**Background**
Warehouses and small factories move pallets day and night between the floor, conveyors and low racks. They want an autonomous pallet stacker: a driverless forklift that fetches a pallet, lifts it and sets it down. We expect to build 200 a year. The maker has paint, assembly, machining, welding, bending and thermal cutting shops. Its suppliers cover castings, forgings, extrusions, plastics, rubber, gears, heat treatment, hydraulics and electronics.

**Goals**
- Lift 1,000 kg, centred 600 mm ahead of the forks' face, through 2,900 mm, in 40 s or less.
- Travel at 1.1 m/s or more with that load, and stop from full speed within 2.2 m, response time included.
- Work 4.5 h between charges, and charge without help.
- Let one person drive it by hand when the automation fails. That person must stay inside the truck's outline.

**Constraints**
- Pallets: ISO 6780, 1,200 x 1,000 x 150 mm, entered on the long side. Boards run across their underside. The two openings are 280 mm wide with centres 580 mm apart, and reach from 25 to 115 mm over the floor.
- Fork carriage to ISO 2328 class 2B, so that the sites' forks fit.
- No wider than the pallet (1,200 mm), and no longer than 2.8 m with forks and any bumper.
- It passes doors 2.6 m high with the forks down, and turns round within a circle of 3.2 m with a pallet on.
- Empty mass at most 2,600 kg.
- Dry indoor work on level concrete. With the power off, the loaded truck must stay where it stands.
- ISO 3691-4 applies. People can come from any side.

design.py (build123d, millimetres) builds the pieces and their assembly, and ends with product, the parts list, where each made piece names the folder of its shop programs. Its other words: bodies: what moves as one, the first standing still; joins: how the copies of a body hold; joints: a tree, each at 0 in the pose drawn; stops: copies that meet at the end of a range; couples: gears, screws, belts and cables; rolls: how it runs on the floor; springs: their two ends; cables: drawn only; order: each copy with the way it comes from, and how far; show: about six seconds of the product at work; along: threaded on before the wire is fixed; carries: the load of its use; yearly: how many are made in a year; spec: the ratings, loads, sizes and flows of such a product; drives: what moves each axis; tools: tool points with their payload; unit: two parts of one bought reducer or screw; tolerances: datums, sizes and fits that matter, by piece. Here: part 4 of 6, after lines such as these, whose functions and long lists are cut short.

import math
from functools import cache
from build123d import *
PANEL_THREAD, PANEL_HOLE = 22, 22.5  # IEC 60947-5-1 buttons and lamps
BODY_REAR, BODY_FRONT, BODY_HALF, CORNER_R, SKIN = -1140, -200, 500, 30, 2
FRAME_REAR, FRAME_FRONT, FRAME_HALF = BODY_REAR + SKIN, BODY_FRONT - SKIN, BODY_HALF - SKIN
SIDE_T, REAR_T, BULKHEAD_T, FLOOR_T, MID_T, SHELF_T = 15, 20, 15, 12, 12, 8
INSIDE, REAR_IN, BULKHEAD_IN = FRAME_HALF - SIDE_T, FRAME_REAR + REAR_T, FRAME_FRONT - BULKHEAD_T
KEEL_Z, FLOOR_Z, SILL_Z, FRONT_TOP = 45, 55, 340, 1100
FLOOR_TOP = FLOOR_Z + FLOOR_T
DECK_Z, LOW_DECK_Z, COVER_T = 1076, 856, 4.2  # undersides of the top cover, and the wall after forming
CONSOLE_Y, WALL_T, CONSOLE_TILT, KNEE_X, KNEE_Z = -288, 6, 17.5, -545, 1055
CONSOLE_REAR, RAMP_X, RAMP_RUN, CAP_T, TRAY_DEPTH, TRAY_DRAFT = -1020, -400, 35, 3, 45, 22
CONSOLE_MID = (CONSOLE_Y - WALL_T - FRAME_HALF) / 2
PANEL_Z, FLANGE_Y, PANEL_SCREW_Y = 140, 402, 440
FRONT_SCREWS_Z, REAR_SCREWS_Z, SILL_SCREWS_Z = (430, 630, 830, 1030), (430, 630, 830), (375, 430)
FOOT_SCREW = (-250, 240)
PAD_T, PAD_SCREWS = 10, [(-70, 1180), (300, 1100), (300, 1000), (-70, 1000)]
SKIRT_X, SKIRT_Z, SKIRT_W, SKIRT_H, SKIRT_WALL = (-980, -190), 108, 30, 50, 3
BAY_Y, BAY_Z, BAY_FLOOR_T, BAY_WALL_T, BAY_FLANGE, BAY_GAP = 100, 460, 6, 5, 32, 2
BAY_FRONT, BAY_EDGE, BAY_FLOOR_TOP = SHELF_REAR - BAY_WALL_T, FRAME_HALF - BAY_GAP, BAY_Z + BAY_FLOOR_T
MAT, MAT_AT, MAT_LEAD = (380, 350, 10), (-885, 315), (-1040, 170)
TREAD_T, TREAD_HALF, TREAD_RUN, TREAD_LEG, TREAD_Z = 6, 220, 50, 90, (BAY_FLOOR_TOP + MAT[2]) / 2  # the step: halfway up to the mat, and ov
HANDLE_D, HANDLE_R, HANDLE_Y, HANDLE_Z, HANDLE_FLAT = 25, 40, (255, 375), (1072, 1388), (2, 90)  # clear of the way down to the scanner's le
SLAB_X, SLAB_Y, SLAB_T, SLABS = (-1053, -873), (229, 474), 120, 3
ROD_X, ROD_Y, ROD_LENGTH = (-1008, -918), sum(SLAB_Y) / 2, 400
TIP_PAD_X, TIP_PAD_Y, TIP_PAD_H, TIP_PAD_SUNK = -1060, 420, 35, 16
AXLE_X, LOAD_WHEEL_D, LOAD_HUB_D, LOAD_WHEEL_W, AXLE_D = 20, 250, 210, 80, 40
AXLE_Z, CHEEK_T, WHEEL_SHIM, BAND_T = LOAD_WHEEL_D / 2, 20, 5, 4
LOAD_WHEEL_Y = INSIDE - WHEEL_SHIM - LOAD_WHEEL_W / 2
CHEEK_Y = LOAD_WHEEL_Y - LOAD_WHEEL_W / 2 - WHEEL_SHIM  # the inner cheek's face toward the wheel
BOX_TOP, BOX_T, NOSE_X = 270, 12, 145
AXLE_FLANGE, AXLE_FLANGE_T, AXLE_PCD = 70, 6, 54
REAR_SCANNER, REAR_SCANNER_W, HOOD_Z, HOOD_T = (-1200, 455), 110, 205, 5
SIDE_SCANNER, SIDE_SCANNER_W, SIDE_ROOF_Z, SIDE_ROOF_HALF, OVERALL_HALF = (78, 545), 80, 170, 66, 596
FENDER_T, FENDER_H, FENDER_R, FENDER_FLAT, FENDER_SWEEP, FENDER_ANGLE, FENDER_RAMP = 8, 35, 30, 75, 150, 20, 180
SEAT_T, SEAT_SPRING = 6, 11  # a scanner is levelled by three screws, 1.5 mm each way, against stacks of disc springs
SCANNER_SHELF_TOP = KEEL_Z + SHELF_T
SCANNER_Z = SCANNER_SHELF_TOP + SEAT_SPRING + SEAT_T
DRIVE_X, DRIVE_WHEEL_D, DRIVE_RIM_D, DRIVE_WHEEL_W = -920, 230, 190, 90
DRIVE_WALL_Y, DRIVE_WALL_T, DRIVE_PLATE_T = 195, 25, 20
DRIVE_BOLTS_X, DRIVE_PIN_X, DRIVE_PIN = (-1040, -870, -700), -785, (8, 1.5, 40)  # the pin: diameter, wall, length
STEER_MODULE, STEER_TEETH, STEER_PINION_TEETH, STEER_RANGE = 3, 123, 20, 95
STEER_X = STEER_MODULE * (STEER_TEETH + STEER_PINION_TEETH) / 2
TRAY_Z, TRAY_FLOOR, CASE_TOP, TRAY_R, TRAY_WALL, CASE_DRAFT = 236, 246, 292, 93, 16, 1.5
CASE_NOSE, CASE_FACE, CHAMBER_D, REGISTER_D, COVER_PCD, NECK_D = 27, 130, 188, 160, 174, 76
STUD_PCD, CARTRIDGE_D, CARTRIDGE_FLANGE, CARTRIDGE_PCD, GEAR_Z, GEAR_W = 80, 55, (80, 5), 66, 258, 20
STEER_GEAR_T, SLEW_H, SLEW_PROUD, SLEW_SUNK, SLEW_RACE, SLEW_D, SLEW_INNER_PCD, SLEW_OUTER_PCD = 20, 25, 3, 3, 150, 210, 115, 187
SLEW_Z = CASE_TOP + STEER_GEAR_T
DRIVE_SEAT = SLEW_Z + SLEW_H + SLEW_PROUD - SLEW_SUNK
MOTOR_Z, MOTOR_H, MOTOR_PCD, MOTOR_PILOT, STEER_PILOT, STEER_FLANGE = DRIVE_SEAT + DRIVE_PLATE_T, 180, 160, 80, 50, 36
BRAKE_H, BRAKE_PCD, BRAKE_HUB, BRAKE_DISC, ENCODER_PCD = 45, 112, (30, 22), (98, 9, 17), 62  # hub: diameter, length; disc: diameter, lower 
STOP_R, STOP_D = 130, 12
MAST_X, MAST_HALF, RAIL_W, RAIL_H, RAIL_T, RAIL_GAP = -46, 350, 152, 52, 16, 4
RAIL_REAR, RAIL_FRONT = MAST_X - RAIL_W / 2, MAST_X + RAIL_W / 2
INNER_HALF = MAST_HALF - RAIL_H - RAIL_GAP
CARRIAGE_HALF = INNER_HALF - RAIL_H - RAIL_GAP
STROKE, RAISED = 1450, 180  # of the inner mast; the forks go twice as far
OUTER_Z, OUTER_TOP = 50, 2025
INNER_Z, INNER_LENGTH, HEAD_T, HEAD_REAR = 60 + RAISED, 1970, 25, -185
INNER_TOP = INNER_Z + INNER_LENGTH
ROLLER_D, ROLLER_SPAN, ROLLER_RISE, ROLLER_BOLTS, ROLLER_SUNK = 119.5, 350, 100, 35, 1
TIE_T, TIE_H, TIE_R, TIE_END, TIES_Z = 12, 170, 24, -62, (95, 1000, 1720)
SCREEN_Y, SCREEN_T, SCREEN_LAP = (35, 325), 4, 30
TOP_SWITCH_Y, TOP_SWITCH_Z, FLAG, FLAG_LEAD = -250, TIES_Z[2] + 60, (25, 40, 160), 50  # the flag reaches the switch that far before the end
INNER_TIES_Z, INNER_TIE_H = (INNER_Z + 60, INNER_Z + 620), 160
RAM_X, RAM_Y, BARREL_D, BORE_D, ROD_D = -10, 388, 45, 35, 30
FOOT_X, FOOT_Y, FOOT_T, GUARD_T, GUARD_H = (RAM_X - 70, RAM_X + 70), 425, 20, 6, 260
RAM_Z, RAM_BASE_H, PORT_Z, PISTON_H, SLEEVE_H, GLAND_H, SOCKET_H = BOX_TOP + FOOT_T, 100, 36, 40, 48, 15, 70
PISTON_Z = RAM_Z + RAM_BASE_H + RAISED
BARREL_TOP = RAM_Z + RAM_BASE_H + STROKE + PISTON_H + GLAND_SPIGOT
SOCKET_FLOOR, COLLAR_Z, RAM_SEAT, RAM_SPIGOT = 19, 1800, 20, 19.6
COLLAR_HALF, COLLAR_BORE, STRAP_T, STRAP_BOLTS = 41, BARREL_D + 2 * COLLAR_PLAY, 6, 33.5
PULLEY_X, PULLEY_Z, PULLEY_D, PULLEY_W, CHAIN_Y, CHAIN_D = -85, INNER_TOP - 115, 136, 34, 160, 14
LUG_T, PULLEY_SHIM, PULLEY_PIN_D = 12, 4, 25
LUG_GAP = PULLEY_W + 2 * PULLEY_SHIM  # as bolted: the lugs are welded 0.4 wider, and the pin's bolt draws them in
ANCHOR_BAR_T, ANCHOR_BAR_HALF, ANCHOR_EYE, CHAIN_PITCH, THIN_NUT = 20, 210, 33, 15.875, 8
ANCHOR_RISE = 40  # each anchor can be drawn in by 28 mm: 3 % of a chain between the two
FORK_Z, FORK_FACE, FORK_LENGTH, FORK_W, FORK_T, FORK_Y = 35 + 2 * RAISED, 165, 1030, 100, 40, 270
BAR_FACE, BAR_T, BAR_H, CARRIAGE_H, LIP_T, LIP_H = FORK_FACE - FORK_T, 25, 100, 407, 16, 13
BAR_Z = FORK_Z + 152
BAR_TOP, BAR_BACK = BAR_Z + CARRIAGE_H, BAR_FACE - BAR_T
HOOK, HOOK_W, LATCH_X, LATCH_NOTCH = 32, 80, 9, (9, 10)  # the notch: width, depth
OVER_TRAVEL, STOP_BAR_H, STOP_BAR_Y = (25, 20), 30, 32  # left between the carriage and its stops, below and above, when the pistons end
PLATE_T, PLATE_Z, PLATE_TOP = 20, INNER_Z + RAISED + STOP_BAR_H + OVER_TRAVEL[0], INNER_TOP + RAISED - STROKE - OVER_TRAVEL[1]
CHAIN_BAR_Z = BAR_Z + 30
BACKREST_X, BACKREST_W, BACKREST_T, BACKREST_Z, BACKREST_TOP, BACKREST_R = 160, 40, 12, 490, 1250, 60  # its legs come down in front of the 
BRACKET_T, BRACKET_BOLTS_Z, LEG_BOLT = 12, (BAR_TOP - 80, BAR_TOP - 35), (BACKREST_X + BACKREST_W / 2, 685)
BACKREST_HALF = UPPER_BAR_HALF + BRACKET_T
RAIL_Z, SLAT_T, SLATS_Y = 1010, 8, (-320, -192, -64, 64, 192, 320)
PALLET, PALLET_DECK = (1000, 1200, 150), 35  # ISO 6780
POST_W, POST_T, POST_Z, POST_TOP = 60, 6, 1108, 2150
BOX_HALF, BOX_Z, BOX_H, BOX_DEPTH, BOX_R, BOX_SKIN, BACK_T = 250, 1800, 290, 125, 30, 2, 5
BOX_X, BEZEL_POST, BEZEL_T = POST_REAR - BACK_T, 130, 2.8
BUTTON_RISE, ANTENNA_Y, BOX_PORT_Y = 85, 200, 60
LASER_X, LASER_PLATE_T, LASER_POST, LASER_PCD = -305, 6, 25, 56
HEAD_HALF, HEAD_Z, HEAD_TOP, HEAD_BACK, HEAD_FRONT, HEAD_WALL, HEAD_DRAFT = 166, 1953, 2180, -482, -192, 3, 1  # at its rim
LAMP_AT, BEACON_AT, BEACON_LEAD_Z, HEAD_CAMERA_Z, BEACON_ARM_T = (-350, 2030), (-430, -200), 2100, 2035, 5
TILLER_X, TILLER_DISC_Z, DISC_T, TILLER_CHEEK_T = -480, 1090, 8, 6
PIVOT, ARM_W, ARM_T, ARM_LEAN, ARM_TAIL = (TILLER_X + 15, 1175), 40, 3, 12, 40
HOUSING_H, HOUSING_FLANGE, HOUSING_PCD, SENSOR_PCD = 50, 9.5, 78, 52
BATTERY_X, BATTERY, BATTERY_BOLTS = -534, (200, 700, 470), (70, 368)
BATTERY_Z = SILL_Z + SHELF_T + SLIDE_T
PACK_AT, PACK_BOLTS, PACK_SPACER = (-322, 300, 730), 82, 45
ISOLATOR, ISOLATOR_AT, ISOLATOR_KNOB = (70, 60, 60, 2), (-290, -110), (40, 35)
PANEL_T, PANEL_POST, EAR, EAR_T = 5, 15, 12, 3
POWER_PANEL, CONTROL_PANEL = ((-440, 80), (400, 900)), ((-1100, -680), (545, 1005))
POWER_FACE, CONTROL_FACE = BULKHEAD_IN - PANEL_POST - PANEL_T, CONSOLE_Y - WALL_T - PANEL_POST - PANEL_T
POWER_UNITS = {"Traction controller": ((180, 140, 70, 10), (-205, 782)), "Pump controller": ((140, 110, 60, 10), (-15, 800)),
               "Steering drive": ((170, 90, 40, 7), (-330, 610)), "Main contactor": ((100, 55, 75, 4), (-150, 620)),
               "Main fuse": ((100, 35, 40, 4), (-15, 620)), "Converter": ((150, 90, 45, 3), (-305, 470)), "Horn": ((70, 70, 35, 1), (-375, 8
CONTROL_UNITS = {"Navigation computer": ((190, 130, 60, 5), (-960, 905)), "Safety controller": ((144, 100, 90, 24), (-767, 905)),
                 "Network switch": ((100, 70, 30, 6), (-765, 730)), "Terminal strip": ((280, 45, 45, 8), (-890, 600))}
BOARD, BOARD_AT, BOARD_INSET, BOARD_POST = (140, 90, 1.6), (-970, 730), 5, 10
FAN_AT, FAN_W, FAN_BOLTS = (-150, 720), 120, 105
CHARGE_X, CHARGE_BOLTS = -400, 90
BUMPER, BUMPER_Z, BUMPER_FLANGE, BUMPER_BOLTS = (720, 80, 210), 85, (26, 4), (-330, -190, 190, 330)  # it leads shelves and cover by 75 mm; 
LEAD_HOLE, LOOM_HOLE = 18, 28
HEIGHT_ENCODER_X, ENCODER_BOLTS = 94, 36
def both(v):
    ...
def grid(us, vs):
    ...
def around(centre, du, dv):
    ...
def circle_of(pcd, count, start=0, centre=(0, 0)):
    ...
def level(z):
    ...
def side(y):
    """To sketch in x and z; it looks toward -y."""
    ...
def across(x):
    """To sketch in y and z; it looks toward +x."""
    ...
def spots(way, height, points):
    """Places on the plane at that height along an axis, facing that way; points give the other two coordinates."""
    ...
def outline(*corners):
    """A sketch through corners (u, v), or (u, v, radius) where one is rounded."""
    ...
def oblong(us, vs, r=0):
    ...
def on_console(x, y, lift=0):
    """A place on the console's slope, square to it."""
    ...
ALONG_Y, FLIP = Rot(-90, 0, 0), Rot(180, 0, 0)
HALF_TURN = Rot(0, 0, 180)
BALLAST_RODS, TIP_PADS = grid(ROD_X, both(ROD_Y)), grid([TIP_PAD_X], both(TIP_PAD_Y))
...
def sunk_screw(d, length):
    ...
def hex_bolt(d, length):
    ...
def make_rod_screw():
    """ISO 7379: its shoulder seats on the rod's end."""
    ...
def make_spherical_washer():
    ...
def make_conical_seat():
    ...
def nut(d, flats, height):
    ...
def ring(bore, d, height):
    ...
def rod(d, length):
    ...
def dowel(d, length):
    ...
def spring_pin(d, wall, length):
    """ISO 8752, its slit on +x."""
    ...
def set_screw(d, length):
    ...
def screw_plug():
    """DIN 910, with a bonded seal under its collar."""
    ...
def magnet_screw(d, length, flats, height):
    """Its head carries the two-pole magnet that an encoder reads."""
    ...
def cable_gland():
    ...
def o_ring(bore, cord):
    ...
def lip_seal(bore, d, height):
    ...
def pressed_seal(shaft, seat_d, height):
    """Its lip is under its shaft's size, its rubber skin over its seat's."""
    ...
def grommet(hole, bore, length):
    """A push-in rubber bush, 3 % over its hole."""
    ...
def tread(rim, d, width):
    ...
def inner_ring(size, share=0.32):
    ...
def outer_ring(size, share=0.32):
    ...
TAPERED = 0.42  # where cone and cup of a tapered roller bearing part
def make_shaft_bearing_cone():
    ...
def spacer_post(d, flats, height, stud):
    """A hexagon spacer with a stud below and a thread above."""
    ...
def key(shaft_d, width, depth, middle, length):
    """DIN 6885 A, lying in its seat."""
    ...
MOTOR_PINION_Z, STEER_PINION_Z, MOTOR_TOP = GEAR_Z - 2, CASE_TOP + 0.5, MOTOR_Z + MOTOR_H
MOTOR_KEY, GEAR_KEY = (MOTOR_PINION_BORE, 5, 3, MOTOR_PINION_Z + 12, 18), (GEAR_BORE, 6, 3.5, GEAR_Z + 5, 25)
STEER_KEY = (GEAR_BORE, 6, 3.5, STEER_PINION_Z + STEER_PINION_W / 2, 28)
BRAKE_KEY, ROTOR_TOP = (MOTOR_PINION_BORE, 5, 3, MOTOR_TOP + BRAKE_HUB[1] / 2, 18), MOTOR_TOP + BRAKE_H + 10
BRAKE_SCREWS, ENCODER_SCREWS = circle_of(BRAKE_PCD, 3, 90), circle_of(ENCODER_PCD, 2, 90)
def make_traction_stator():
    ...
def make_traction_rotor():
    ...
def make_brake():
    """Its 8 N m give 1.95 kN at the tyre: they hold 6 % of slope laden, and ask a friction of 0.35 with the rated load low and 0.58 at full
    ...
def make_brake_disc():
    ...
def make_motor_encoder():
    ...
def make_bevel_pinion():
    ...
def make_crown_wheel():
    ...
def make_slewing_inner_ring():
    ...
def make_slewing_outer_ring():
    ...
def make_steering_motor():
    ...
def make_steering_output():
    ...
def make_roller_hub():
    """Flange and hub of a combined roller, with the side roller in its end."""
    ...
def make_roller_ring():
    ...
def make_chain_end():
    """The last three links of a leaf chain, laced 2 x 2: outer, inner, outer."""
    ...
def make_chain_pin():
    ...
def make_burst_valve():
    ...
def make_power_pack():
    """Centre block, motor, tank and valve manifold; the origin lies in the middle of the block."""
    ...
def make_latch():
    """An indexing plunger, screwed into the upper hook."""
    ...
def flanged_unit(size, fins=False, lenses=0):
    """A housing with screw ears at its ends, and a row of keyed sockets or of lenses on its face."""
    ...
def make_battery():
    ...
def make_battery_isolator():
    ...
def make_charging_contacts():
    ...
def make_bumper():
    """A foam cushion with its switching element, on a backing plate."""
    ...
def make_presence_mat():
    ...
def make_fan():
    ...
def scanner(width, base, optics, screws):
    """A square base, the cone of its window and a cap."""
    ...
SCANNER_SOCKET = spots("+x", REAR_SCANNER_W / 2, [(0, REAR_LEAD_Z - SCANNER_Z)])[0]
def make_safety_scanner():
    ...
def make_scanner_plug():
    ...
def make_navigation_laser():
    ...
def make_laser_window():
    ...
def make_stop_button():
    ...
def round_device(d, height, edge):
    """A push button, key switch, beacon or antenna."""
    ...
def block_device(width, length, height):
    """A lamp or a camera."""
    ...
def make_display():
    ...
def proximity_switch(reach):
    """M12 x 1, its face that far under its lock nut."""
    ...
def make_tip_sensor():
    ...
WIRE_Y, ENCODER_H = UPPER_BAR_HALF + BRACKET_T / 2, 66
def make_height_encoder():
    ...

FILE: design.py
@cache
def make_tiller_grip():
    with BuildPart() as part:
        with BuildLine(Plane.YZ) as path:
            FilletPolyline((4, 25), (100, 25), (185, 75), (165, 132), (4, 132), radius=28)
        with BuildSketch(side(4)), Locations((0, 25)):
            Circle(11)
        sweep(path=path.wire())
    return part.part


@cache
def make_belly_button():
    with BuildPart() as part:
        extrude(level(150) * oblong(both(22), both(40), 14), 24)
        fillet(part.edges().group_by(Axis.Z)[-1], 10)
    return part.part


# ================================================================ what it carries
@cache
def make_pallet():
    length, width, height = PALLET
    with BuildPart() as part:
        extrude(level(-height) * oblong((0, length), both(width / 2), 45), height)
        for x in (140, length / 2 + 70):
            extrude(side(0) * outline((x, -height - 1), (x + 290, -height - 1), (x + 280, 3 - PALLET_DECK, 12), (x + 10, 3 - PALLET_DECK, 12)), width, both=True, mode=Mode.SUBTRACT)
        for y in both(290):
            extrude(across(0) * oblong((y - 140, y + 140), (25 - height, -PALLET_DECK), 12), length, mode=Mode.SUBTRACT)
    return part.part


@cache
def make_cartons():
    """Five layers, the last one short of a row."""
    (long, wide, high), seam = (375, 206, 152), 4
    with BuildPart() as part:
        for layer, row, column in ((k, j, i) for k in range(5) for j in range(k // 4, 5) for i in range(2)):
            with Locations((long * column, wide * (row - 2.5), high * layer)):
                Box(long - seam, wide - seam, high - seam * (layer < 4), align=(Align.MIN,) * 3)
        for inset, floor, mode in ((6, 0, Mode.ADD), (10, 4, Mode.SUBTRACT)):
            right, step, left = inset - 2.5 * wide, inset - 1.5 * wide, 2.5 * wide - seam - inset
            low, top = 4 * high - seam - inset, 5 * high - inset
            extrude(across(inset) * outline((right, floor), (left, floor), (left, top), (step, top), (step, low), (right, low)), 2 * long - seam - 2 * inset, mode=mode)
    return part.part

# ================================================================ where things stand
DRIVE = Pos(DRIVE_X, 0, 0)
WHEEL_AXIS, PINION_AXIS, STEER_AXIS = DRIVE * ON_WHEEL_AXIS, DRIVE * ON_PINION_AXIS, DRIVE * Pos(STEER_X, 0, 0)
STEER_PINION_AT = STEER_AXIS * Rot(0, 0, 180 / STEER_PINION_TEETH)
SIDES = (("-y", -1), ("+y", 1))  # right, then left
OUTWARD = lambda y, x, z: [spots(way, sign * y, [(x, z)])[0] for way, sign in SIDES]
ROUND = lambda x, y, z: [Pos(x, -y, z) * HALF_TURN, Pos(x, y, z)]  # a piece whose +y points outward
LOAD_WHEELS = OUTWARD(LOAD_WHEEL_Y - LOAD_WHEEL_W / 2, AXLE_X, AXLE_Z)
RAMS = [Pos(RAM_X, y, 0) for y in both(RAM_Y)]
MAST_ROLLERS = [at for z in ROLLERS_Z for at in OUTWARD(INNER_HALF, MAST_X, INNER_Z + z)]
CARRIAGE_ROLLERS = [at for z in CARRIAGE_ROLLERS_Z for at in OUTWARD(CARRIAGE_HALF, MAST_X, z)]
ROLLER_PATTERN = [Pos(u, v) for u, v in around((0, 0), ROLLER_BOLTS, ROLLER_BOLTS)]
PULLEYS = [spots(way, y, [(PULLEY_X, PULLEY_Z)])[0] for way, y in (("+y", -CHAIN_Y), ("-y", CHAIN_Y), ("+y", 0))]  # each bolt faces a rail's access hole, and its low head lets the carriage pass
PULLEY_BEARINGS = [at * Pos(0, 0, z) for at in PULLEYS for z in (-PULLEY_W / 2, PULLEY_W / 2 - PULLEY_BEARING[2])]
WHEEL_BEARINGS = [at * Pos(0, 0, z) for at in LOAD_WHEELS for z in (0, LOAD_WHEEL_W - WHEEL_BEARING[2])]
PINION_BEARINGS = [PINION_AXIS * Pos(0, 0, z) for z in (PINION_SEAT_Z, TRAY_FLOOR - PINION_BEARING[2])]
PINION_CUPS = [PINION_AXIS * Pos(0, 0, z) for z in (CARTRIDGE_RIB[0] - PINION_CUP_W, CARTRIDGE_RIB[1])]
ANCHOR_SEATS = [Pos(x, y, z + ANCHOR_BAR_T) for x, z in ((ANCHOR_X, TIES_Z[2]), (FRONT_CHAIN_X, CHAIN_BAR_Z)) for y in both(CHAIN_Y)]
FORKS = [Pos(FORK_FACE, y, FORK_Z) for y in both(FORK_Y)]
UPPER_HOOKS = [Pos(BAR_FACE, y, BAR_TOP) for y in both(FORK_Y)]
TILLER = Pos(TILLER_X, 0, HOUSING_TOP)
TILLER_BEARINGS = [TILLER * Pos(0, 0, z) for z in (-HOUSING_H, -TILLER_BEARING[2])]
TILLER_HEAD = ARM_AT * ARM_END
BOX_MID = BOX_X - BOX_DEPTH / 2
LASER_FOOT = POST_TOP + LASER_PLATE_T + LASER_POST
POWER = {name: spots("-x", POWER_FACE, [at])[0] for name, (_, at) in POWER_UNITS.items()}
CONTROL = {name: spots("-y", CONTROL_FACE, [at])[0] for name, (_, at) in CONTROL_UNITS.items()}
UNIT_SIZES = {name: size for name, (size, _) in {**POWER_UNITS, **CONTROL_UNITS}.items()}
STOP_BUTTONS = [*OUTWARD(BOX_HALF, BOX_MID, BOX_Z - BUTTON_RISE), on_console(CONSOLE_BUTTON_X, CONSOLE_MID - 20, COVER_T)]
RESET_BUTTONS = OUTWARD(BOX_HALF, BOX_MID, BOX_Z + BUTTON_RISE)
ANTENNAS = spots("+z", BOX_Z + BOX_H / 2, grid([BOX_MID], both(ANTENNA_Y)))
KEY_SWITCH, BEACON = on_console(KEY_SWITCH_X, CONSOLE_MID - 20, COVER_T), Pos(*BEACON_AT, HEAD_TOP + BEACON_ARM_T)
PANEL_NUTS = [*(at * Pos(0, 0, -BOX_SKIN) for at in STOP_BUTTONS[:2] + RESET_BUTTONS + ANTENNAS), *(at * Pos(0, 0, -COVER_T) for at in (STOP_BUTTONS[2], KEY_SWITCH)),
              *(at * Pos(0, 0, -HEAD_WALL) for at in (*SIDE_LAMPS, HEAD_EYE)), BEACON * Pos(0, 0, -BEACON_ARM_T)]
CAP_AT = CONSOLE_BEARERS[0]
LOWER_CAMERA, HEEL_SENSORS = spots("+x", BAR_FACE, [(0, SENSOR_Z)])[0], spots("+x", BAR_FACE, grid(both(HEEL_SENSOR_Y), [HEEL_SENSOR_Z]))
TIP_SENSORS = [at * spots("+y", FORK_W / 2 - TIP_POCKET[2], [TIP_SENSOR_AT])[0] for at in FORKS]
JUNCTION_AT = Pos(JUNCTION_X, 0, CHAIN_BAR_Z + ANCHOR_BAR_T) * Rot(0, 0, 90)
HEAD_MODULE_PLACE = spots("-x", BOX_X, [HEAD_MODULE_AT])[0]
HEIGHT_SWITCH_AT = spots("+x", FRAME_FRONT + TIE_T, [(TOP_SWITCH_Y, TOP_SWITCH_Z)])[0]
TENSIONER = Pos(ANCHOR_X, 0, TIES_Z[2])
LEAD_GLANDS = [TENSIONER * Pos(0, 0, TENSION_TOP + TENSION_WASHER), Pos(FRONT_CHAIN_X, 0, CHAIN_BAR_Z + ANCHOR_BAR_T)]
SPRING_AT = spots("-y", YOKE_HALF + 3 + SPRING_LENGTH, [PIVOT])[0] * Rot(0, 0, SPRING_HEADING - 90)
SPRING_TIPS = [(SPRING_AT * end * Pos(0, 0, length)).position for end, (length, _) in zip(SPRING_ENDS, (FIXED_LEG, ARM_LEG))]
BOARD_PLACE = spots("-y", CONTROL_FACE - BOARD_POST, [BOARD_AT])[0]
BATTERY_AT = Pos(BATTERY_X, 0, BATTERY_Z)
ISOLATOR_PLACE = Pos(*ISOLATOR_AT, HOUSING_TOP) * FLIP * Rot(0, 0, 90)
PODS = lambda z: [Pos(0, -FRAME_HALF, z) * FLIP, Pos(0, FRAME_HALF, z)]
REAR_SCANNERS, SIDE_SCANNERS = (spots("+z", SCANNER_Z, grid([x], both(y))) for x, y in (REAR_SCANNER, SIDE_SCANNER))
LEVELLERS = [at * Pos(*p) for places, points in ((REAR_SCANNERS, REAR_LEVELLERS), (SIDE_SCANNERS, SIDE_LEVELLERS)) for at in places for p in points]
GROMMETS = {"Bulkhead-1": spots("-x", BULKHEAD_IN, FRONT_LEADS), "Rear plate-1": spots("+x", REAR_IN, REAR_LEADS), "Side plate-1": spots("+y", -INSIDE, [SIDE_LEAD]), "Side plate-2": spots("-y", INSIDE, [SIDE_LEAD]),
            "Laser plate-1": spots("+z", POST_TOP + LASER_PLATE_T, [(LASER_X, 0)])}
GROMMET_SEATS = [(wall, at) for wall, places in GROMMETS.items() for at in places]
LOOM_SEATS = [*(("Bulkhead-1", at) for at in spots("-x", BULKHEAD_IN, FRONT_LOOMS)), *(("Rear plate-1", at) for at in spots("+x", REAR_IN, REAR_PLUGS)),
              *(("Dash plate-1", at) for at in spots("-z", HOUSING_TOP, [POST_CABLE, TILLER_CABLE])), ("Box back-1", spots("-x", BOX_X, [(0, POST_PORT_Z)])[0])]


def up(height):
    return Pos(0, 0, height)


def turned_over(height):
    return Pos(0, 0, height) * FLIP


if __name__ == "__main__":
    assembly = Compound(children=[
        # ---- chassis
        Location() * make_floor_plate(),  # Floor plate-1
        *[Pos(0, y, 0) * make_side_plate() for y in (-FRAME_HALF, INSIDE)],  # Side plate
        Location() * make_bulkhead(),  # Bulkhead-1
        Location() * make_rear_plate(),  # Rear plate-1
        Location() * make_mid_wall(),  # Mid wall-1
        *[Pos(0, y, 0) * make_drive_wall() for y in (-DRIVE_WALL_Y - DRIVE_WALL_T, DRIVE_WALL_Y)],  # Drive wall
        *[Pos(0, y, 0) * make_inner_cheek() for y in (-CHEEK_Y, CHEEK_Y - CHEEK_T)],  # Inner cheek
        *[Pos(0, y, BOX_TOP) * make_wheel_box_top() for y in both(LOAD_WHEEL_Y)],  # Wheel box top
        Location() * make_battery_shelf(),  # Battery shelf-1
        Location() * make_dash_plate(),  # Dash plate-1
        *[Pos(0, y, 0) * make_dash_gusset() for y in both(175)],  # Dash gusset
        Location() * make_console_wall(),  # Console wall-1
        *[at * make_cover_bearer() for at in DECK_BEARERS + CONSOLE_BEARERS + BAY_BEARERS],  # Cover bearer
        Location() * make_bay_wall(),  # Bay wall-1
        Location() * make_deck_bar(),  # Deck bar-1
        Pos(FRAME_REAR - HANDLE_D / 2 + HANDLE_FLAT[0], 0, 0) * make_grab_handle(),  # Grab handle-1
        *[at * make_skirt_rail() for at in ROUND(sum(SKIRT_X) / 2, FRAME_HALF, SKIRT_Z)],  # Skirt rail
        *[at * make_side_scanner_shelf() for at in PODS(KEEL_Z + SHELF_T / 2)],  # Side scanner shelf
        *[at * make_fender() for at in PODS(SCANNER_SHELF_TOP + FENDER_H / 2)],  # Fender
        *[Pos(0, y, 0) * make_rear_scanner_shelf() for y in both(REAR_SCANNER[1])],  # Rear scanner shelf
        *[Pos(0, y, FLOOR_TOP + k * SLAB_T) * make_ballast_slab() for k in range(SLABS) for y in both(ROD_Y)],  # Ballast slab
        *[at * rod(12, ROD_LENGTH) for at in spots("+z", FLOOR_Z + ROD_LENGTH, BALLAST_RODS)],  # Ballast rod
        *[at * ring(13, 37, 3) for at in spots("+z", FLOOR_TOP + SLABS * SLAB_T, BALLAST_RODS)],  # Ballast washer
        *[at * nut(12, 18, 10.8) for at in spots("+z", FLOOR_TOP + SLABS * SLAB_T + 3, BALLAST_RODS)],  # Ballast nut
        Location() * make_tail_weight(),  # Tail weight-1
        *[at * hex_bolt(16, 50) for at in spots("+x", REAR_IN, TAIL_BOLTS)],  # Tail bolt, thread lock
        *[at * make_anti_tip_pad() for at in spots("+z", FLOOR_Z - TIP_PAD_H, TIP_PADS)],  # Anti-tip pad
        *[at * cap_screw(10, 30) for at in spots("-z", FLOOR_Z - TIP_PAD_H + TIP_PAD_SUNK, TIP_PADS)],  # Anti-tip screw
        # ---- load wheels
        *[at * make_load_wheel_hub() for at in LOAD_WHEELS],  # Load wheel hub
        *[at * ring(LOAD_HUB_D, LOAD_HUB_D + 2 * BAND_T, LOAD_WHEEL_W) for at in LOAD_WHEELS],  # Load tyre band
        *[at * tread(LOAD_HUB_D, LOAD_WHEEL_D, LOAD_WHEEL_W) for at in LOAD_WHEELS],  # Load tyre
        *[at * inner_ring(WHEEL_BEARING) for at in WHEEL_BEARINGS],  # Wheel bearing inner
        *[at * outer_ring(WHEEL_BEARING) for at in WHEEL_BEARINGS],  # Wheel bearing outer
        *[at * up(WHEEL_BEARING[2]) * make_hub_spacer() for at in LOAD_WHEELS],  # Hub spacer
        *[at * up(z) * make_wheel_spacer() for at in LOAD_WHEELS for z in (-WHEEL_SHIM, LOAD_WHEEL_W)],  # Wheel spacer
        *[at * make_load_axle() for at in OUTWARD(FRAME_HALF, AXLE_X, AXLE_Z)],  # Load axle
        *[at * sunk_screw(6, 20) for p in AXLE_SCREWS for at in OUTWARD(FRAME_HALF + AXLE_FLANGE_T, *p)],  # Axle screw, thread lock
        # ---- drive unit
        DRIVE * make_gear_case(),  # Gear case-1
        PINION_AXIS * make_bevel_pinion(),  # Bevel pinion-1
        *[at * inner_ring(PINION_BEARING, TAPERED) for at in PINION_BEARINGS],  # Pinion bearing cone
        *[at * outer_ring((*PINION_BEARING[:2], PINION_CUP_W), TAPERED) for at in PINION_CUPS],  # Pinion bearing cup
        PINION_AXIS * up(PINION_SEAT_Z - SHIM_T) * ring(PINION_BEARING[0] + 0.1, 35, SHIM_T),  # Pinion shim-1
        PINION_AXIS * up(PINION_SEAT_Z + PINION_BEARING[2]) * make_cone_spacer(),  # Cone spacer-1
        PINION_AXIS * make_pinion_cartridge(),  # Pinion cartridge-1
        *[PINION_AXIS * at * sunk_screw(5, 16) for at in spots("+z", CARTRIDGE_TOP, circle_of(CARTRIDGE_PCD, 4, 45))],  # Cartridge screw, thread lock
        PINION_AXIS * key(*GEAR_KEY),  # Gear key-1
        PINION_AXIS * up(GEAR_Z) * make_drive_gear(),  # Drive gear-1
        *[at * ring(8.4, 30, 4) for at in (PINION_AXIS * up(GEAR_Z + GEAR_W), STEER_PINION_AT * turned_over(STEER_PINION_Z))],  # Gear washer
        *[at * hex_bolt(8, 20) for at in (PINION_AXIS * up(GEAR_Z + GEAR_W + 4), STEER_PINION_AT * turned_over(STEER_PINION_Z - 4))],  # Gear bolt, thread lock
        WHEEL_AXIS * make_wheel_shaft(),  # Wheel shaft-1
        WHEEL_AXIS * up(CASE_NOSE) * pressed_seal(*SHAFT_SEAL),  # Shaft seal-1
        WHEEL_AXIS * up(SHAFT_SEAT_Y) * make_shaft_bearing_cone(),  # Shaft bearing cone-1
        WHEEL_AXIS * up(SHAFT_SEAT_Y) * outer_ring(SHAFT_BEARING, TAPERED),  # Shaft bearing cup-1
        WHEEL_AXIS * up(SHAFT_SEAT_Y + SHAFT_BEARING[2]) * make_crown_spacer(),  # Crown spacer-1
        WHEEL_AXIS * up(CROWN_HUB_Y - SHIM_T) * ring(SHAFT_BEARING[0] + 0.1, 50, SHIM_T),  # Crown shim-1
        WHEEL_AXIS * key(*CROWN_KEY),  # Crown key-1
        WHEEL_AXIS * make_crown_wheel(),  # Crown wheel-1
        WHEEL_AXIS * make_case_cover(),  # Case cover-1
        WHEEL_AXIS * up(COVER_RING_Y) * o_ring(156, 2.5),  # Cover O-ring-1
        *[WHEEL_AXIS * at * cap_screw(6, 20) for at in spots("+z", CASE_FACE + 10, circle_of(COVER_PCD, 6))],  # Case cover screw
        WHEEL_AXIS * Pos(*DRAIN, CASE_FACE + 10) * screw_plug(),  # Drain plug-1
        DRIVE * Pos(*FILLER, SLEW_Z) * screw_plug(),  # Filler plug-1
        WHEEL_AXIS * up(CROWN_END_Y) * make_bearing_spacer(),  # Bearing spacer-1
        WHEEL_AXIS * up(COVER_SEAT - SHIM_T) * ring(COVER_BEARING[0] + 0.1, COVER_ABUTMENT, SHIM_T),  # Bearing shim-1
        WHEEL_AXIS * up(COVER_SEAT) * inner_ring(COVER_BEARING, TAPERED),  # Cover bearing cone-1
        WHEEL_AXIS * up(COVER_SEAT) * outer_ring(COVER_BEARING, TAPERED),  # Cover bearing cup-1
        WHEEL_AXIS * up(COVER_SEAT + COVER_BEARING[2]) * ring(10.5, 38, 4),  # Shaft washer-1
        WHEEL_AXIS * up(COVER_SEAT + COVER_BEARING[2] + 4) * hex_bolt(10, 20),  # Shaft bolt, thread lock-1
        WHEEL_AXIS * up(COVER_END - 9) * revolved([(26.5, 0), (COVER_BEARING[1] / 2 + 0.15, 0), (COVER_BEARING[1] / 2 + 0.15, 8), (0, 8), (0, 7), (26.5, 7)]),  # End cap-1
        *[WHEEL_AXIS * at * rod(12, 40) for at in spots("+z", FLANGE_Y0 + FLANGE_T - 1, circle_of(STUD_PCD, 5))],  # Wheel stud
        WHEEL_AXIS * make_drive_rim(),  # Drive rim-1
        WHEEL_AXIS * up(-DRIVE_WHEEL_W / 2) * ring(DRIVE_RIM_D, DRIVE_RIM_D + 2 * BAND_T, DRIVE_WHEEL_W),  # Drive tyre band-1
        WHEEL_AXIS * up(-DRIVE_WHEEL_W / 2) * tread(DRIVE_RIM_D, DRIVE_WHEEL_D, DRIVE_WHEEL_W),  # Drive tyre-1
        *[WHEEL_AXIS * at * nut(12, 18, 10.8) for at in spots("-z", FLANGE_Y0 - WEB_T, circle_of(STUD_PCD, 5))],  # Wheel nut
        *[DRIVE * at * dowel(8, 28) for at in spots("+z", CASE_TOP - 12, LID_DOWELS)],  # Case dowel
        DRIVE * up(CASE_TOP) * make_steering_gear(),  # Steering gear-1
        *[DRIVE * at * sunk_screw(8, 35) for at in spots("+z", SLEW_Z, LID_SCREWS)],  # Steering gear screw
        DRIVE * turned_over(SLEW_Z - SLEW_SUNK) * pressed_seal(*NOSE_SEAL),  # Nose seal-1
        *[DRIVE * at * spring_pin(STOP_D, 2.5, 40) for at in [Pos(-STOP_R, 0, CASE_TOP + 1), *spots("+z", SLEW_Z + 4, STOP_POSTS)]],  # Steering stop
        DRIVE * up(SLEW_Z) * make_slewing_inner_ring(),  # Slewing ring inner-1
        DRIVE * up(SLEW_Z + SLEW_PROUD) * make_slewing_outer_ring(),  # Slewing ring outer-1
        *[DRIVE * at * cap_screw(8, 35) for at in spots("+z", SLEW_Z + SLEW_H - 9, circle_of(SLEW_INNER_PCD, 6))],  # Inner ring screw
        DRIVE * up(DRIVE_SEAT) * make_drive_plate(),  # Drive plate-1
        *[DRIVE * at * sunk_screw(8, 35) for at in spots("+z", MOTOR_Z, OUTER_RING_SCREWS)],  # Outer ring screw
        DRIVE * make_traction_stator(),  # Traction stator-1
        DRIVE * make_traction_rotor(),  # Traction rotor-1
        DRIVE * key(*MOTOR_KEY),  # Motor key-1
        DRIVE * up(MOTOR_PINION_Z) * make_motor_pinion(),  # Motor pinion-1
        DRIVE * turned_over(MOTOR_PINION_Z) * ring(5.3, 20, 3),  # Motor washer-1
        DRIVE * turned_over(MOTOR_PINION_Z - 3) * button_screw(5, 16),  # Motor pinion screw, thread lock-1
        *[DRIVE * at * cap_screw(8, 25) for at in spots("+z", MOTOR_Z + 12, MOTOR_SCREWS)],  # Motor screw
        DRIVE * key(*BRAKE_KEY),  # Brake key-1
        DRIVE * up(MOTOR_TOP) * make_brake(),  # Brake-1
        DRIVE * up(MOTOR_TOP) * make_brake_disc(),  # Brake disc-1
        *[DRIVE * at * cap_screw(5, 55) for at in spots("+z", MOTOR_TOP + BRAKE_H, BRAKE_SCREWS)],  # Brake screw
        DRIVE * up(ROTOR_TOP) * magnet_screw(5, 10, 10, 5),  # Encoder magnet, thread lock-1
        DRIVE * up(MOTOR_TOP + BRAKE_H) * make_motor_encoder(),  # Motor encoder-1
        *[DRIVE * at * cap_screw(4, 10) for at in spots("+z", MOTOR_TOP + BRAKE_H + EAR_T, ENCODER_SCREWS)],  # Encoder screw
        STEER_AXIS * make_steering_motor(),  # Steering motor-1
        STEER_PINION_AT * make_steering_output(),  # Steering output-1
        STEER_PINION_AT * key(*STEER_KEY),  # Steering key-1
        STEER_PINION_AT * up(STEER_PINION_Z) * make_steering_pinion(),  # Steering pinion-1
        *[STEER_AXIS * at * cap_screw(6, 20) for at in spots("+z", MOTOR_Z + 10, around((0, 0), STEER_FLANGE, STEER_FLANGE))],  # Steering motor screw
        DRIVE * Pos(-STOP_R, 0, MOTOR_Z) * proximity_switch(DRIVE_PLATE_T + 2),  # Zero switch-1
        *[DRIVE * at * hex_bolt(12, 40) for at in spots("+z", MOTOR_Z, DRIVE_BOLTS)],  # Drive bolt
        *[DRIVE * at * spring_pin(*DRIVE_PIN) for at in spots("+z", MOTOR_Z - DRIVE_PIN[2], DRIVE_PINS)],  # Drive pin
        # ---- outer mast and cylinders
        *[Pos(MAST_X, sign * MAST_HALF, OUTER_Z) * Rot(0, 0, 90 + 90 * sign) * make_outer_rail() for _, sign in SIDES],  # Outer rail
        *[up(z) * make_mast_tie() for z in TIES_Z],  # Mast tie
        *[Pos(0, y, TIES_Z[2] + TIE_H) * make_upper_gusset() for y in both(MAST_HALF + TIE_T / 2)],  # Upper gusset
        *[Pos(0, y, TIES_Z[2]) * make_lower_gusset() for y in both(MAST_HALF + TIE_T / 2)],  # Lower gusset
        *[Pos(0, y, 0) * make_mast_screen() for y in (-sum(SCREEN_Y), 0)],  # Mast screen
        *[at * ring(6.4, 18, 1.6) for at in spots("-x", FRAME_FRONT - SCREEN_T, SCREEN_SCREWS)],  # Screen washer
        *[at * button_screw(6, 16) for at in spots("-x", FRAME_FRONT - SCREEN_T - 1.6, SCREEN_SCREWS)],  # Screen screw
        up(TIES_Z[2]) * make_anchor_bar(),  # Anchor bar-1
        *[at * make_mast_foot() for at in ROUND(RAM_X, MAST_HALF, BOX_TOP)],  # Mast foot
        ROUND(RAM_X, MAST_HALF, RAM_Z)[0] * make_right_foot_guard(),  # Right foot guard-1
        ROUND(RAM_X, MAST_HALF, RAM_Z)[1] * make_left_foot_guard(),  # Left foot guard-1
        *[at * make_cylinder_collar() for at in ROUND(RAM_X, MAST_HALF, COLLAR_Z)],  # Cylinder collar
        *[at * make_collar_strap() for at in ROUND(RAM_X, MAST_HALF, COLLAR_Z)],  # Collar strap
        *[at * cap_screw(5, 16) for x in both(STRAP_BOLTS) for at in OUTWARD(MAST_HALF + COLLAR_REACH + STRAP_T, RAM_X + x, COLLAR_Z + TIE_T / 2)],  # Strap screw, thread lock
        *[at * hex_bolt(12, 25) for at in spots("+x", FRAME_FRONT + TIE_T, MAST_BOLTS)],  # Mast bolt, thread lock
        *[at * up(RAM_Z) * make_cylinder_base() for at in RAMS],  # Cylinder base
        *[at * up(BARREL_Z) * make_cylinder_barrel() for at in RAMS],  # Cylinder barrel
        *[at * up(BARREL_TOP) * make_head_sleeve() for at in RAMS],  # Head sleeve
        *[at * up(BARREL_TOP) * make_cylinder_gland() for at in RAMS],  # Cylinder gland
        *[at * up(BARREL_TOP + GLAND_TOP - WIPER[2]) * pressed_seal(*WIPER) for at in RAMS],  # Wiper
        *[at * up(BARREL_TOP + BUSH_Z) * ring(*ROD_BUSH) for at in RAMS],  # Rod bush
        *[at * set_screw(8, 25) for at in OUTWARD(RAM_Y + RAM_SPIGOT / 2 + 25, RAM_X, BOX_TOP + FOOT_T / 2)],  # Cylinder screw
        *[at * make_burst_valve() for at in spots("-x", PORT_X, grid(both(RAM_Y), [RAM_Z + PORT_Z]))],  # Burst valve
        *[at * up(PISTON_ROD_Z) * make_piston_rod() for at in RAMS],  # Piston rod

        *[at * up(PISTON_Z) * make_piston() for at in RAMS],  # Piston
        *[at * turned_over(PISTON_Z + SEAL_Z + PISTON_SEAL[2]) * lip_seal(PISTON_SEAL[0] - 0.4, PISTON_SEAL[1] + 0.7, PISTON_SEAL[2]) for at in RAMS],  # Piston seal
        *[at * up(PISTON_Z + BAND_Z) * ring(*GUIDE_BAND) for at in RAMS],  # Guide band
        # ---- inner mast
        *[Pos(MAST_X, sign * INNER_HALF, INNER_Z) * Rot(0, 0, 90 + 90 * sign) * make_inner_rail() for _, sign in SIDES],  # Inner rail
        *[Pos(RAIL_REAR, 0, z) * make_inner_tie() for z in INNER_TIES_Z],  # Inner tie
        Pos(RAIL_REAR - TIE_T, TOP_SWITCH_Y, TOP_SWITCH_Z + FLAG_LEAD + RAISED - STROKE) * make_top_flag(),  # Top flag-1
        up(INNER_TOP) * make_mast_head(),  # Mast head-1
        *[Pos(0, y, INNER_TOP) * make_head_cheek() for y in both(INNER_HALF - TIE_T / 2 - 4)],  # Head cheek
        up(INNER_TOP) * make_head_tie(),  # Head tie-1
        up(INNER_TOP) * make_head_apron(),  # Head apron-1
        *[Pos(PULLEY_X, at.position.Y, INNER_TOP) * make_pulley_keeper() for at in PULLEYS],  # Pulley keeper
        *[at * up(INNER_TOP - SOCKET_H) * make_rod_socket() for at in RAMS],  # Rod socket
        *[at * up(ROD_TOP) * make_spherical_washer() for at in RAMS],  # Spherical washer
        *[at * up(ROD_TOP) * make_conical_seat() for at in RAMS],  # Conical seat
        *[at * up(INNER_TOP) * ring(*ROD_WASHER) for at in RAMS],  # Rod washer
        *[at * up(ROD_TOP + ROD_SCREW[1]) * make_rod_screw() for at in RAMS],  # Rod screw
        *[Pos(PULLEY_X, y + side_y, PULLEY_Z) * make_pulley_lug() for y in (*both(CHAIN_Y), 0) for side_y in both((LUG_GAP + LUG_T) / 2)],  # Pulley lug
        *[at * up(-PULLEY_W / 2) * make_pulley() for at in PULLEYS[:2]],  # Chain pulley
        PULLEYS[2] * up(-PULLEY_W / 2) * make_pulley(),  # Cable pulley-1
        *[at * inner_ring(PULLEY_BEARING) for at in PULLEY_BEARINGS],  # Pulley bearing inner
        *[at * outer_ring(PULLEY_BEARING) for at in PULLEY_BEARINGS],  # Pulley bearing outer
        *[at * up(z) * make_pulley_spacer() for at in PULLEYS for z in (-LUG_GAP / 2, -PULLEY_SHIM / 2, PULLEY_W / 2)],  # Pulley spacer
        *[at * up(PIN_GRIP / 2) * make_pulley_pin() for at in PULLEYS],  # Pulley pin
        *[at * turned_over(-PIN_GRIP / 2) * ring(10.5, 38, 4) for at in PULLEYS],  # Pulley washer
        *[at * turned_over(-PIN_GRIP / 2 - 4) * button_screw(10, 20) for at in PULLEYS],  # Pulley bolt, thread lock
        *[at * make_roller_hub() for at in MAST_ROLLERS + CARRIAGE_ROLLERS],  # Roller hub
        *[at * make_roller_ring() for at in MAST_ROLLERS + CARRIAGE_ROLLERS],  # Roller ring
        *[at * spot * turned_over(ROLLER_SUNK - RAIL_T) * sunk_screw(10, 25) for at in MAST_ROLLERS for spot in ROLLER_PATTERN],  # Mast roller screw
        *[at * spot * turned_over(-PLATE_T) * cap_screw(10, 30) for at in CARRIAGE_ROLLERS for spot in ROLLER_PATTERN],  # Carriage roller screw
        Pos(RAIL_FRONT, 0, INNER_Z) * make_carriage_stop(),  # Carriage stop-1
        *[at * cap_screw(10, 25) for at in spots("+x", RAIL_FRONT + TIE_T, grid(both(INNER_HALF - STOP_BAR_Y), [INNER_Z + STOP_BAR_H / 2]))],  # Stop screw
        # ---- chain anchors: two on the outer mast, two on the carriage
        *[at * up(ANCHOR_RISE) * make_chain_anchor() for at in ANCHOR_SEATS],  # Chain anchor
        *[at * nut(16, 24, THIN_NUT) for at in ANCHOR_SEATS],  # Anchor top nut
        *[at * turned_over(-ANCHOR_BAR_T) * nut(16, 24, 14.8) for at in ANCHOR_SEATS],  # Anchor nut
        *[at * turned_over(-ANCHOR_BAR_T - 14.8) * nut(16, 24, THIN_NUT) for at in ANCHOR_SEATS],  # Anchor lock nut
        *[at * up(ANCHOR_RISE + ANCHOR_EYE) * make_chain_end() for at in ANCHOR_SEATS],  # Chain end
        *[at * OUTWARD(CHAIN_PIN_GRIP / 2, 0, ANCHOR_RISE + ANCHOR_EYE)[0] * make_chain_pin() for at in ANCHOR_SEATS],  # Chain pin
        *[at * OUTWARD(CHAIN_PIN_GRIP / 2, 0, ANCHOR_RISE + ANCHOR_EYE)[1] * nut(5, 8, 6.2) for at in ANCHOR_SEATS],  # Chain pin nut
        TENSIONER * make_tension_sleeve(),  # Tension sleeve-1
        TENSIONER * up(TENSION_FOOT) * make_tension_spring(),  # Tension spring-1
        TENSIONER * up(TENSION_TOP) * ring(CABLE_GLAND + 0.2, 30, TENSION_WASHER),  # Tension washer-1
        *[at * cable_gland() for at in LEAD_GLANDS],  # Lead gland
        # ---- carriage
        *[Pos(0, y, 0) * make_roller_plate() for y in (-CARRIAGE_HALF, CARRIAGE_HALF - PLATE_T)],  # Roller plate
        Pos(BAR_FACE, 0, BAR_TOP) * make_upper_fork_bar(),  # Upper fork bar-1
        Pos(BAR_FACE, 0, BAR_Z) * FLIP * make_lower_fork_bar(),  # Lower fork bar-1
        up(CHAIN_BAR_Z) * make_chain_bar(),  # Chain bar-1
        Location() * make_heel_plate(),  # Heel plate-1
        *[at * make_fork() for at in FORKS],  # Fork
        *[at * make_fork_hook() for at in UPPER_HOOKS + [Pos(BAR_FACE, y, BAR_Z - 1) * FLIP for y in both(FORK_Y)]],  # Fork hook
        *[at * Pos(-LATCH_X, 0, HOOK) * make_latch() for at in UPPER_HOOKS],  # Fork latch
        Pos(BACKREST_X, 0, BACKREST_TOP) * make_backrest_frame(),  # Backrest frame-1
        Pos(BACKREST_X, 0, RAIL_Z) * make_backrest_rail(),  # Backrest rail-1
        *[Pos(BACKREST_X, y, RAIL_Z + SLAT_T) * make_backrest_slat() for y in SLATS_Y],  # Backrest slat
        *[Pos(0, y, 0) * make_backrest_bracket() for y in both(WIRE_Y)],  # Backrest bracket
        *[at * hex_bolt(12, 30) for z in BRACKET_BOLTS_Z for at in OUTWARD(BACKREST_HALF, BAR_FACE - BAR_T / 2, z)],  # Backrest bolt, thread lock
        *[at * hex_bolt(10, 20) for at in OUTWARD(BACKREST_HALF + BACKREST_T, *LEG_BOLT)],  # Backrest leg bolt, thread lock
        *[at * flanged_unit(CAMERA, lenses=3) for at in (LOWER_CAMERA, Pos(BACKREST_X + BACKREST_W / 2, 0, RAIL_Z) * FLIP * Rot(0, 0, 90))],  # Pallet camera
        *[at * flanged_unit(HEEL_SENSOR, lenses=1) for at in HEEL_SENSORS],  # Heel sensor
        JUNCTION_AT * flanged_unit(JUNCTION),  # Carriage junction-1
        *[at * cap_screw(4, 10) for at in spots("+x", BAR_FACE + EAR_T, SENSOR_SCREWS)],  # Sensor screw
        *[at * cap_screw(4, 10) for at in spots("+z", CHAIN_BAR_Z + ANCHOR_BAR_T + EAR_T, JUNCTION_SCREWS)],  # Junction screw, thread lock
        *[Pos(BACKREST_X, 0, 0) * at * cap_screw(4, 10) for at in spots("-z", RAIL_Z - EAR_T, BACKREST_CAMERA_SCREWS)],  # Camera screw, thread lock
        *[at * make_tip_sensor() for at in TIP_SENSORS],  # Tip sensor
        *[at * Pos(u, 0, 8) * cap_screw(3, 14) for at in TIP_SENSORS for u in both(9)],  # Tip screw
        Pos(HEIGHT_ENCODER_X, LOAD_WHEEL_Y, BOX_TOP) * make_height_encoder(),  # Height encoder-1
        *[at * cap_screw(4, 10) for at in spots("+z", BOX_TOP + EAR_T, around((HEIGHT_ENCODER_X, LOAD_WHEEL_Y), 0, ENCODER_BOLTS))],  # Height encoder screw
        HEIGHT_SWITCH_AT * flanged_unit(HEIGHT_SWITCH),  # Top switch-1
        *[at * cap_screw(4, 10) for at in spots("+x", FRAME_FRONT + TIE_T + EAR_T, SWITCH_SCREWS)],  # Top switch screw
        # ---- power pack, battery and electrics
        Pos(PACK_AT) * make_power_pack(),  # Power pack-1
        *[at * ring(10.5, 24, PACK_SPACER) for at in spots("-x", BULKHEAD_IN, PACK_SCREWS)],  # Pack spacer
        *[at * sunk_screw(10, 80) for at in spots("+x", FRAME_FRONT, PACK_SCREWS)],  # Pack screw
        *[at * make_battery_slide() for at in BATTERY_SLIDES],  # Battery slide
        *[slide * at * up(-0.5) * sunk_screw(4, 12) for slide in BATTERY_SLIDES for at in SLIDE_SCREWS],  # Slide screw
        *[at * cap_screw(10, 16) for at in spots("+z", SILL_Z + SHELF_T, BATTERY_STOPS)],  # Battery stop, thread lock
        BATTERY_AT * make_battery(),  # Battery-1
        *[at * hex_bolt(8, 20) for at in spots("+z", BATTERY_Z + 5, BATTERY_SCREWS)],  # Battery bolt, thread lock
        ISOLATOR_PLACE * make_battery_isolator(),  # Battery isolator-1
        *[at * cap_screw(4, 10) for at in spots("-z", HOUSING_TOP - EAR_T, ISOLATOR_SCREWS)],  # Isolator screw, thread lock
        Pos(CHARGE_X, 0, FLOOR_Z) * FLIP * make_charging_contacts(),  # Charging contacts-1
        *[at * cap_screw(6, 20) for at in spots("-z", FLOOR_Z - 8, CHARGE_SCREWS)],  # Contact screw
        *[at * spacer_post(6, 10, PANEL_POST, 6) for at in spots("-x", BULKHEAD_IN, panel_corners(POWER_PANEL)) + spots("-y", CONSOLE_Y - WALL_T, panel_corners(CONTROL_PANEL))],  # Panel post
        across(POWER_FACE).location * make_power_panel(),  # Power panel-1
        side(CONTROL_FACE + PANEL_T).location * make_control_panel(),  # Control panel-1
        *[at * button_screw(6, 12) for at in spots("-x", POWER_FACE, panel_corners(POWER_PANEL)) + spots("-y", CONTROL_FACE, panel_corners(CONTROL_PANEL))],  # Panel screw
        POWER["Traction controller"] * flanged_unit(UNIT_SIZES["Traction controller"], fins=True),  # Traction controller-1
        POWER["Pump controller"] * flanged_unit(UNIT_SIZES["Pump controller"], fins=True),  # Pump controller-1
        POWER["Steering drive"] * flanged_unit(UNIT_SIZES["Steering drive"], fins=True),  # Steering drive-1
        POWER["Main contactor"] * flanged_unit(UNIT_SIZES["Main contactor"]),  # Main contactor-1
        POWER["Main fuse"] * flanged_unit(UNIT_SIZES["Main fuse"]),  # Main fuse-1
        POWER["Converter"] * flanged_unit(UNIT_SIZES["Converter"], fins=True),  # Converter-1
        POWER["Horn"] * flanged_unit(UNIT_SIZES["Horn"]),  # Horn-1
        *[at * cap_screw(4, 10) for at in spots("-x", POWER_FACE - EAR_T, unit_screws(POWER_UNITS))],  # Power unit screw, thread lock
        CONTROL["Navigation computer"] * flanged_unit(UNIT_SIZES["Navigation computer"], fins=True),  # Navigation computer-1
        CONTROL["Safety controller"] * flanged_unit(UNIT_SIZES["Safety controller"]),  # Safety controller-1
        CONTROL["Network switch"] * flanged_unit(UNIT_SIZES["Network switch"]),  # Network switch-1
        CONTROL["Terminal strip"] * flanged_unit(UNIT_SIZES["Terminal strip"]),  # Terminal strip-1
        *[at * cap_screw(4, 10) for at in spots("-y", CONTROL_FACE - EAR_T, unit_screws(CONTROL_UNITS))],  # Control unit screw
        *[at * spacer_post(3, 5.5, BOARD_POST, 6) for at in spots("-y", CONTROL_FACE, BOARD_SCREWS)],  # Board post
        BOARD_PLACE * make_vehicle_board(),  # Vehicle board-1
        *[at * cap_screw(3, 6) for at in spots("-y", CONTROL_FACE - BOARD_POST - BOARD[2], BOARD_SCREWS)],  # Board screw
        spots("+x", REAR_IN, [FAN_AT])[0] * make_fan(),  # Fan-1
        *[at * cap_screw(4, 30) for at in spots("+x", REAR_IN + 25, FAN_SCREWS)],  # Fan screw
        # ---- scanners and bumper
        *[at * grommet(LEAD_HOLE, 7, 14) for _, at in GROMMET_SEATS],  # Grommet
        *[at * grommet(LOOM_HOLE, 23, 12) for _, at in LOOM_SEATS],  # Loom grommet
        *[at * make_safety_scanner() for at in REAR_SCANNERS],  # Safety scanner
        *[at * SCANNER_SOCKET * make_scanner_plug() for at in REAR_SCANNERS],  # Scanner plug
        *[at * spot * sunk_screw(5, 12) for at in REAR_SCANNERS for spot in spots("-z", -SEAT_T, REAR_SCANNER_SCREWS)],  # Safety scanner screw
        *[at * make_rear_scanner_seat() for at in REAR_SCANNERS],  # Rear scanner seat
        *[Pos(0, y, 0) * make_scanner_hood() for y in both(REAR_SCANNER[1])],  # Scanner hood
        *[at * button_screw(6, 20) for at in spots("-x", FRAME_REAR - HOOD_T, HOOD_SCREWS)],  # Hood screw
        *[at * make_side_scanner_roof() for at in ROUND(SIDE_SCANNER[0], FRAME_HALF, SIDE_ROOF_Z)],  # Side scanner roof
        *[at * button_screw(6, 16) for p in ROOF_SCREWS for at in OUTWARD(FRAME_HALF + HOOD_T, *p)],  # Roof screw
        *[at * scanner(SIDE_SCANNER_W, 55, 40, SIDE_SCANNER_SCREWS) for at in SIDE_SCANNERS],  # Side scanner
        *[at * spot * sunk_screw(5, 12) for at in SIDE_SCANNERS for spot in spots("-z", -SEAT_T, SIDE_SCANNER_SCREWS)],  # Side scanner screw
        *[at * make_side_scanner_seat() for at in SIDE_SCANNERS],  # Side scanner seat
        *[at * up(-SEAT_T - SEAT_SPRING) * ring(6.2, 12.5, SEAT_SPRING) for at in LEVELLERS],  # Levelling spring
        *[at * cap_screw(6, 25) for at in LEVELLERS],  # Levelling screw, thread lock
        spots("-x", FRAME_REAR, [(0, BUMPER_Z)])[0] * make_bumper(),  # Bumper-1
        *[at * button_screw(6, 20) for at in spots("-x", FRAME_REAR - BUMPER_FLANGE[1], BUMPER_SCREWS)],  # Bumper screw
        # ---- covers
        Location() * make_right_panel(),  # Right panel-1
        Location() * make_left_panel(),  # Left panel-1
        Location() * make_right_trim(),  # Right trim-1
        Location() * make_left_trim(),  # Left trim-1
        *[at * button_screw(6, 12) for at in spots("+x", BODY_FRONT, grid(both(PANEL_SCREW_Y), FRONT_SCREWS_Z))],  # Front panel screw
        *[at * button_screw(6, 12) for at in spots("-x", BODY_REAR, REAR_PANEL_SCREWS)],  # Rear panel screw
        *[at * button_screw(6, 12) for at in OUTWARD(BODY_HALF, *FOOT_SCREW)],  # Panel foot screw
        Location() * make_bay_floor(),  # Bay floor-1
        *[at * button_screw(5, 12) for at in bearer_screws(BAY_BEARERS, BAY_FLOOR_T)],  # Bay floor screw, thread lock
        Pos(*MAT_AT, BAY_FLOOR_TOP) * make_presence_mat(),  # Presence mat-1
        Location() * make_bay_step(),  # Bay step-1
        *[at * button_screw(6, 20) for at in spots("+y", BODY_HALF + TREAD_T, TREAD_SCREWS)],  # Step screw, thread lock
        Location() * make_bay_side(),  # Bay side-1
        *[at * button_screw(5, 12) for at in spots("+x", REAR_IN + SKIN, BAY_SIDE_SCREWS) + spots("-x", BAY_FRONT - SKIN, BAY_SIDE_SCREWS)],  # Bay side screw, thread lock
        Location() * make_top_cover(),  # Top cover-1
        *[at * button_screw(5, 12) for at in spots("+z", LOW_DECK_Z + COVER_T, DECK_BAR_SCREWS) + bearer_screws(DECK_BEARERS, COVER_T)],  # Top cover screw
        Location() * make_deck_cover(),  # Deck cover-1
        *[at * button_screw(5, 12) for at in spots("+z", DECK_Z + COVER_T, DECK_SCREWS)],  # Deck cover screw
        Location() * make_console_cover(),  # Console cover-1
        CAP_AT * make_console_cap(),  # Console cap-1
        *[at * button_screw(5, 12) for at in bearer_screws([CAP_AT], CAP_T) + bearer_screws(CONSOLE_BEARERS[1:], COVER_T) + spots("+z", DECK_Z + COVER_T, CONSOLE_SCREWS)],  # Console screw
        Location() * make_back_pad(),  # Back pad-1
        *[at * ring(6.4, 18, 1.6) for at in spots("+x", REAR_IN + PAD_T, PAD_SCREWS)],  # Pad washer
        *[at * button_screw(6, 20) for at in spots("+x", REAR_IN + PAD_T + 1.6, PAD_SCREWS)],  # Pad screw
        REAR_COVER_AT * make_rear_cover(),  # Rear cover-1
        *[at * button_screw(5, 12) for at in spots("-x", FRAME_REAR - COVER_T, REAR_COVER_SCREWS)],  # Rear cover screw
        # ---- post, display box and head
        Location() * make_sensor_post(),  # Sensor post-1
        up(POST_TOP) * make_laser_plate(),  # Laser plate-1
        *[at * cap_screw(6, 20) for at in spots("+x", FRAME_FRONT + TIE_T, POST_BOLTS)],  # Post screw
        Location() * make_box_back(),  # Box back-1
        *[Pos(BOX_MID, 0, BOX_Z) * turn * make_box_side() for turn in (Pos(), HALF_TURN)],  # Box side
        *[at * grommet(PANEL_HOLE, 20, 4) for at in spots("+z", BOX_Z + BOX_H / 2, grid([BOX_MID], both(BOX_PORT_Y)))],  # Box grommet
        *[at * button_screw(6, 12) for at in spots("-x", BOX_X, BOX_SCREWS)],  # Box screw
        HEAD_MODULE_PLACE * flanged_unit(HEAD_MODULE),  # Head module-1
        *[at * cap_screw(4, 8) for at in spots("-x", BOX_X - EAR_T, ear_holes(HEAD_MODULE, HEAD_MODULE_AT))],  # Head module screw
        *[at * spacer_post(5, 8, BEZEL_POST, BACK_T) for at in spots("-x", BOX_X, BEZEL_SCREWS)],  # Bezel post
        BEZEL_AT * make_display_bezel(),  # Display bezel-1
        *[at * button_screw(5, 12) for at in spots("-x", BOX_X - BEZEL_POST - BEZEL_T, BEZEL_SCREWS)],  # Bezel screw
        BEZEL_AT * Pos(0, BOX_Z + 10, BEZEL_T) * make_display(),  # Display-1
        *[at * cap_screw(4, 12) for at in spots("+x", BOX_X - BEZEL_POST, DISPLAY_SCREWS)],  # Display screw
        *[at * make_stop_button() for at in STOP_BUTTONS],  # Stop button
        *[at * round_device(40, 14, 4) for at in RESET_BUTTONS],  # Reset button
        *[at * round_device(44, 12, 6) for at in ANTENNAS],  # Antenna
        KEY_SWITCH * round_device(34, 10, 3),  # Key switch-1
        *[at * block_device(60, 100, 20) for at in SIDE_LAMPS],  # Signal lamp
        HEAD_EYE * block_device(100, 36, 28),  # Head camera-1
        BEACON * round_device(60, 42, 22),  # Beacon-1
        *[at * FLIP * nut(PANEL_THREAD, 27, 5) for at in PANEL_NUTS],  # Panel nut
        Location() * make_sensor_head(),  # Sensor head-1
        up(HEAD_TOP) * make_beacon_arm(),  # Beacon arm-1
        *[Pos(x, y, HEAD_TOP + BEACON_ARM_T * (y < 0)) * cap_screw(5, 35) for x, y in HEAD_SCREWS],  # Head screw
        *[at * spacer_post(5, 8, LASER_POST, 8) for at in spots("-z", LASER_FOOT, LASER_SCREWS)],  # Laser post
        *[at * cap_screw(5, 16) for at in spots("-z", POST_TOP, LASER_SCREWS)],  # Laser screw
        Pos(LASER_X, 0, LASER_FOOT) * make_navigation_laser(),  # Navigation laser-1
        Pos(LASER_X, 0, LASER_FOOT) * make_laser_window(),  # Laser window-1
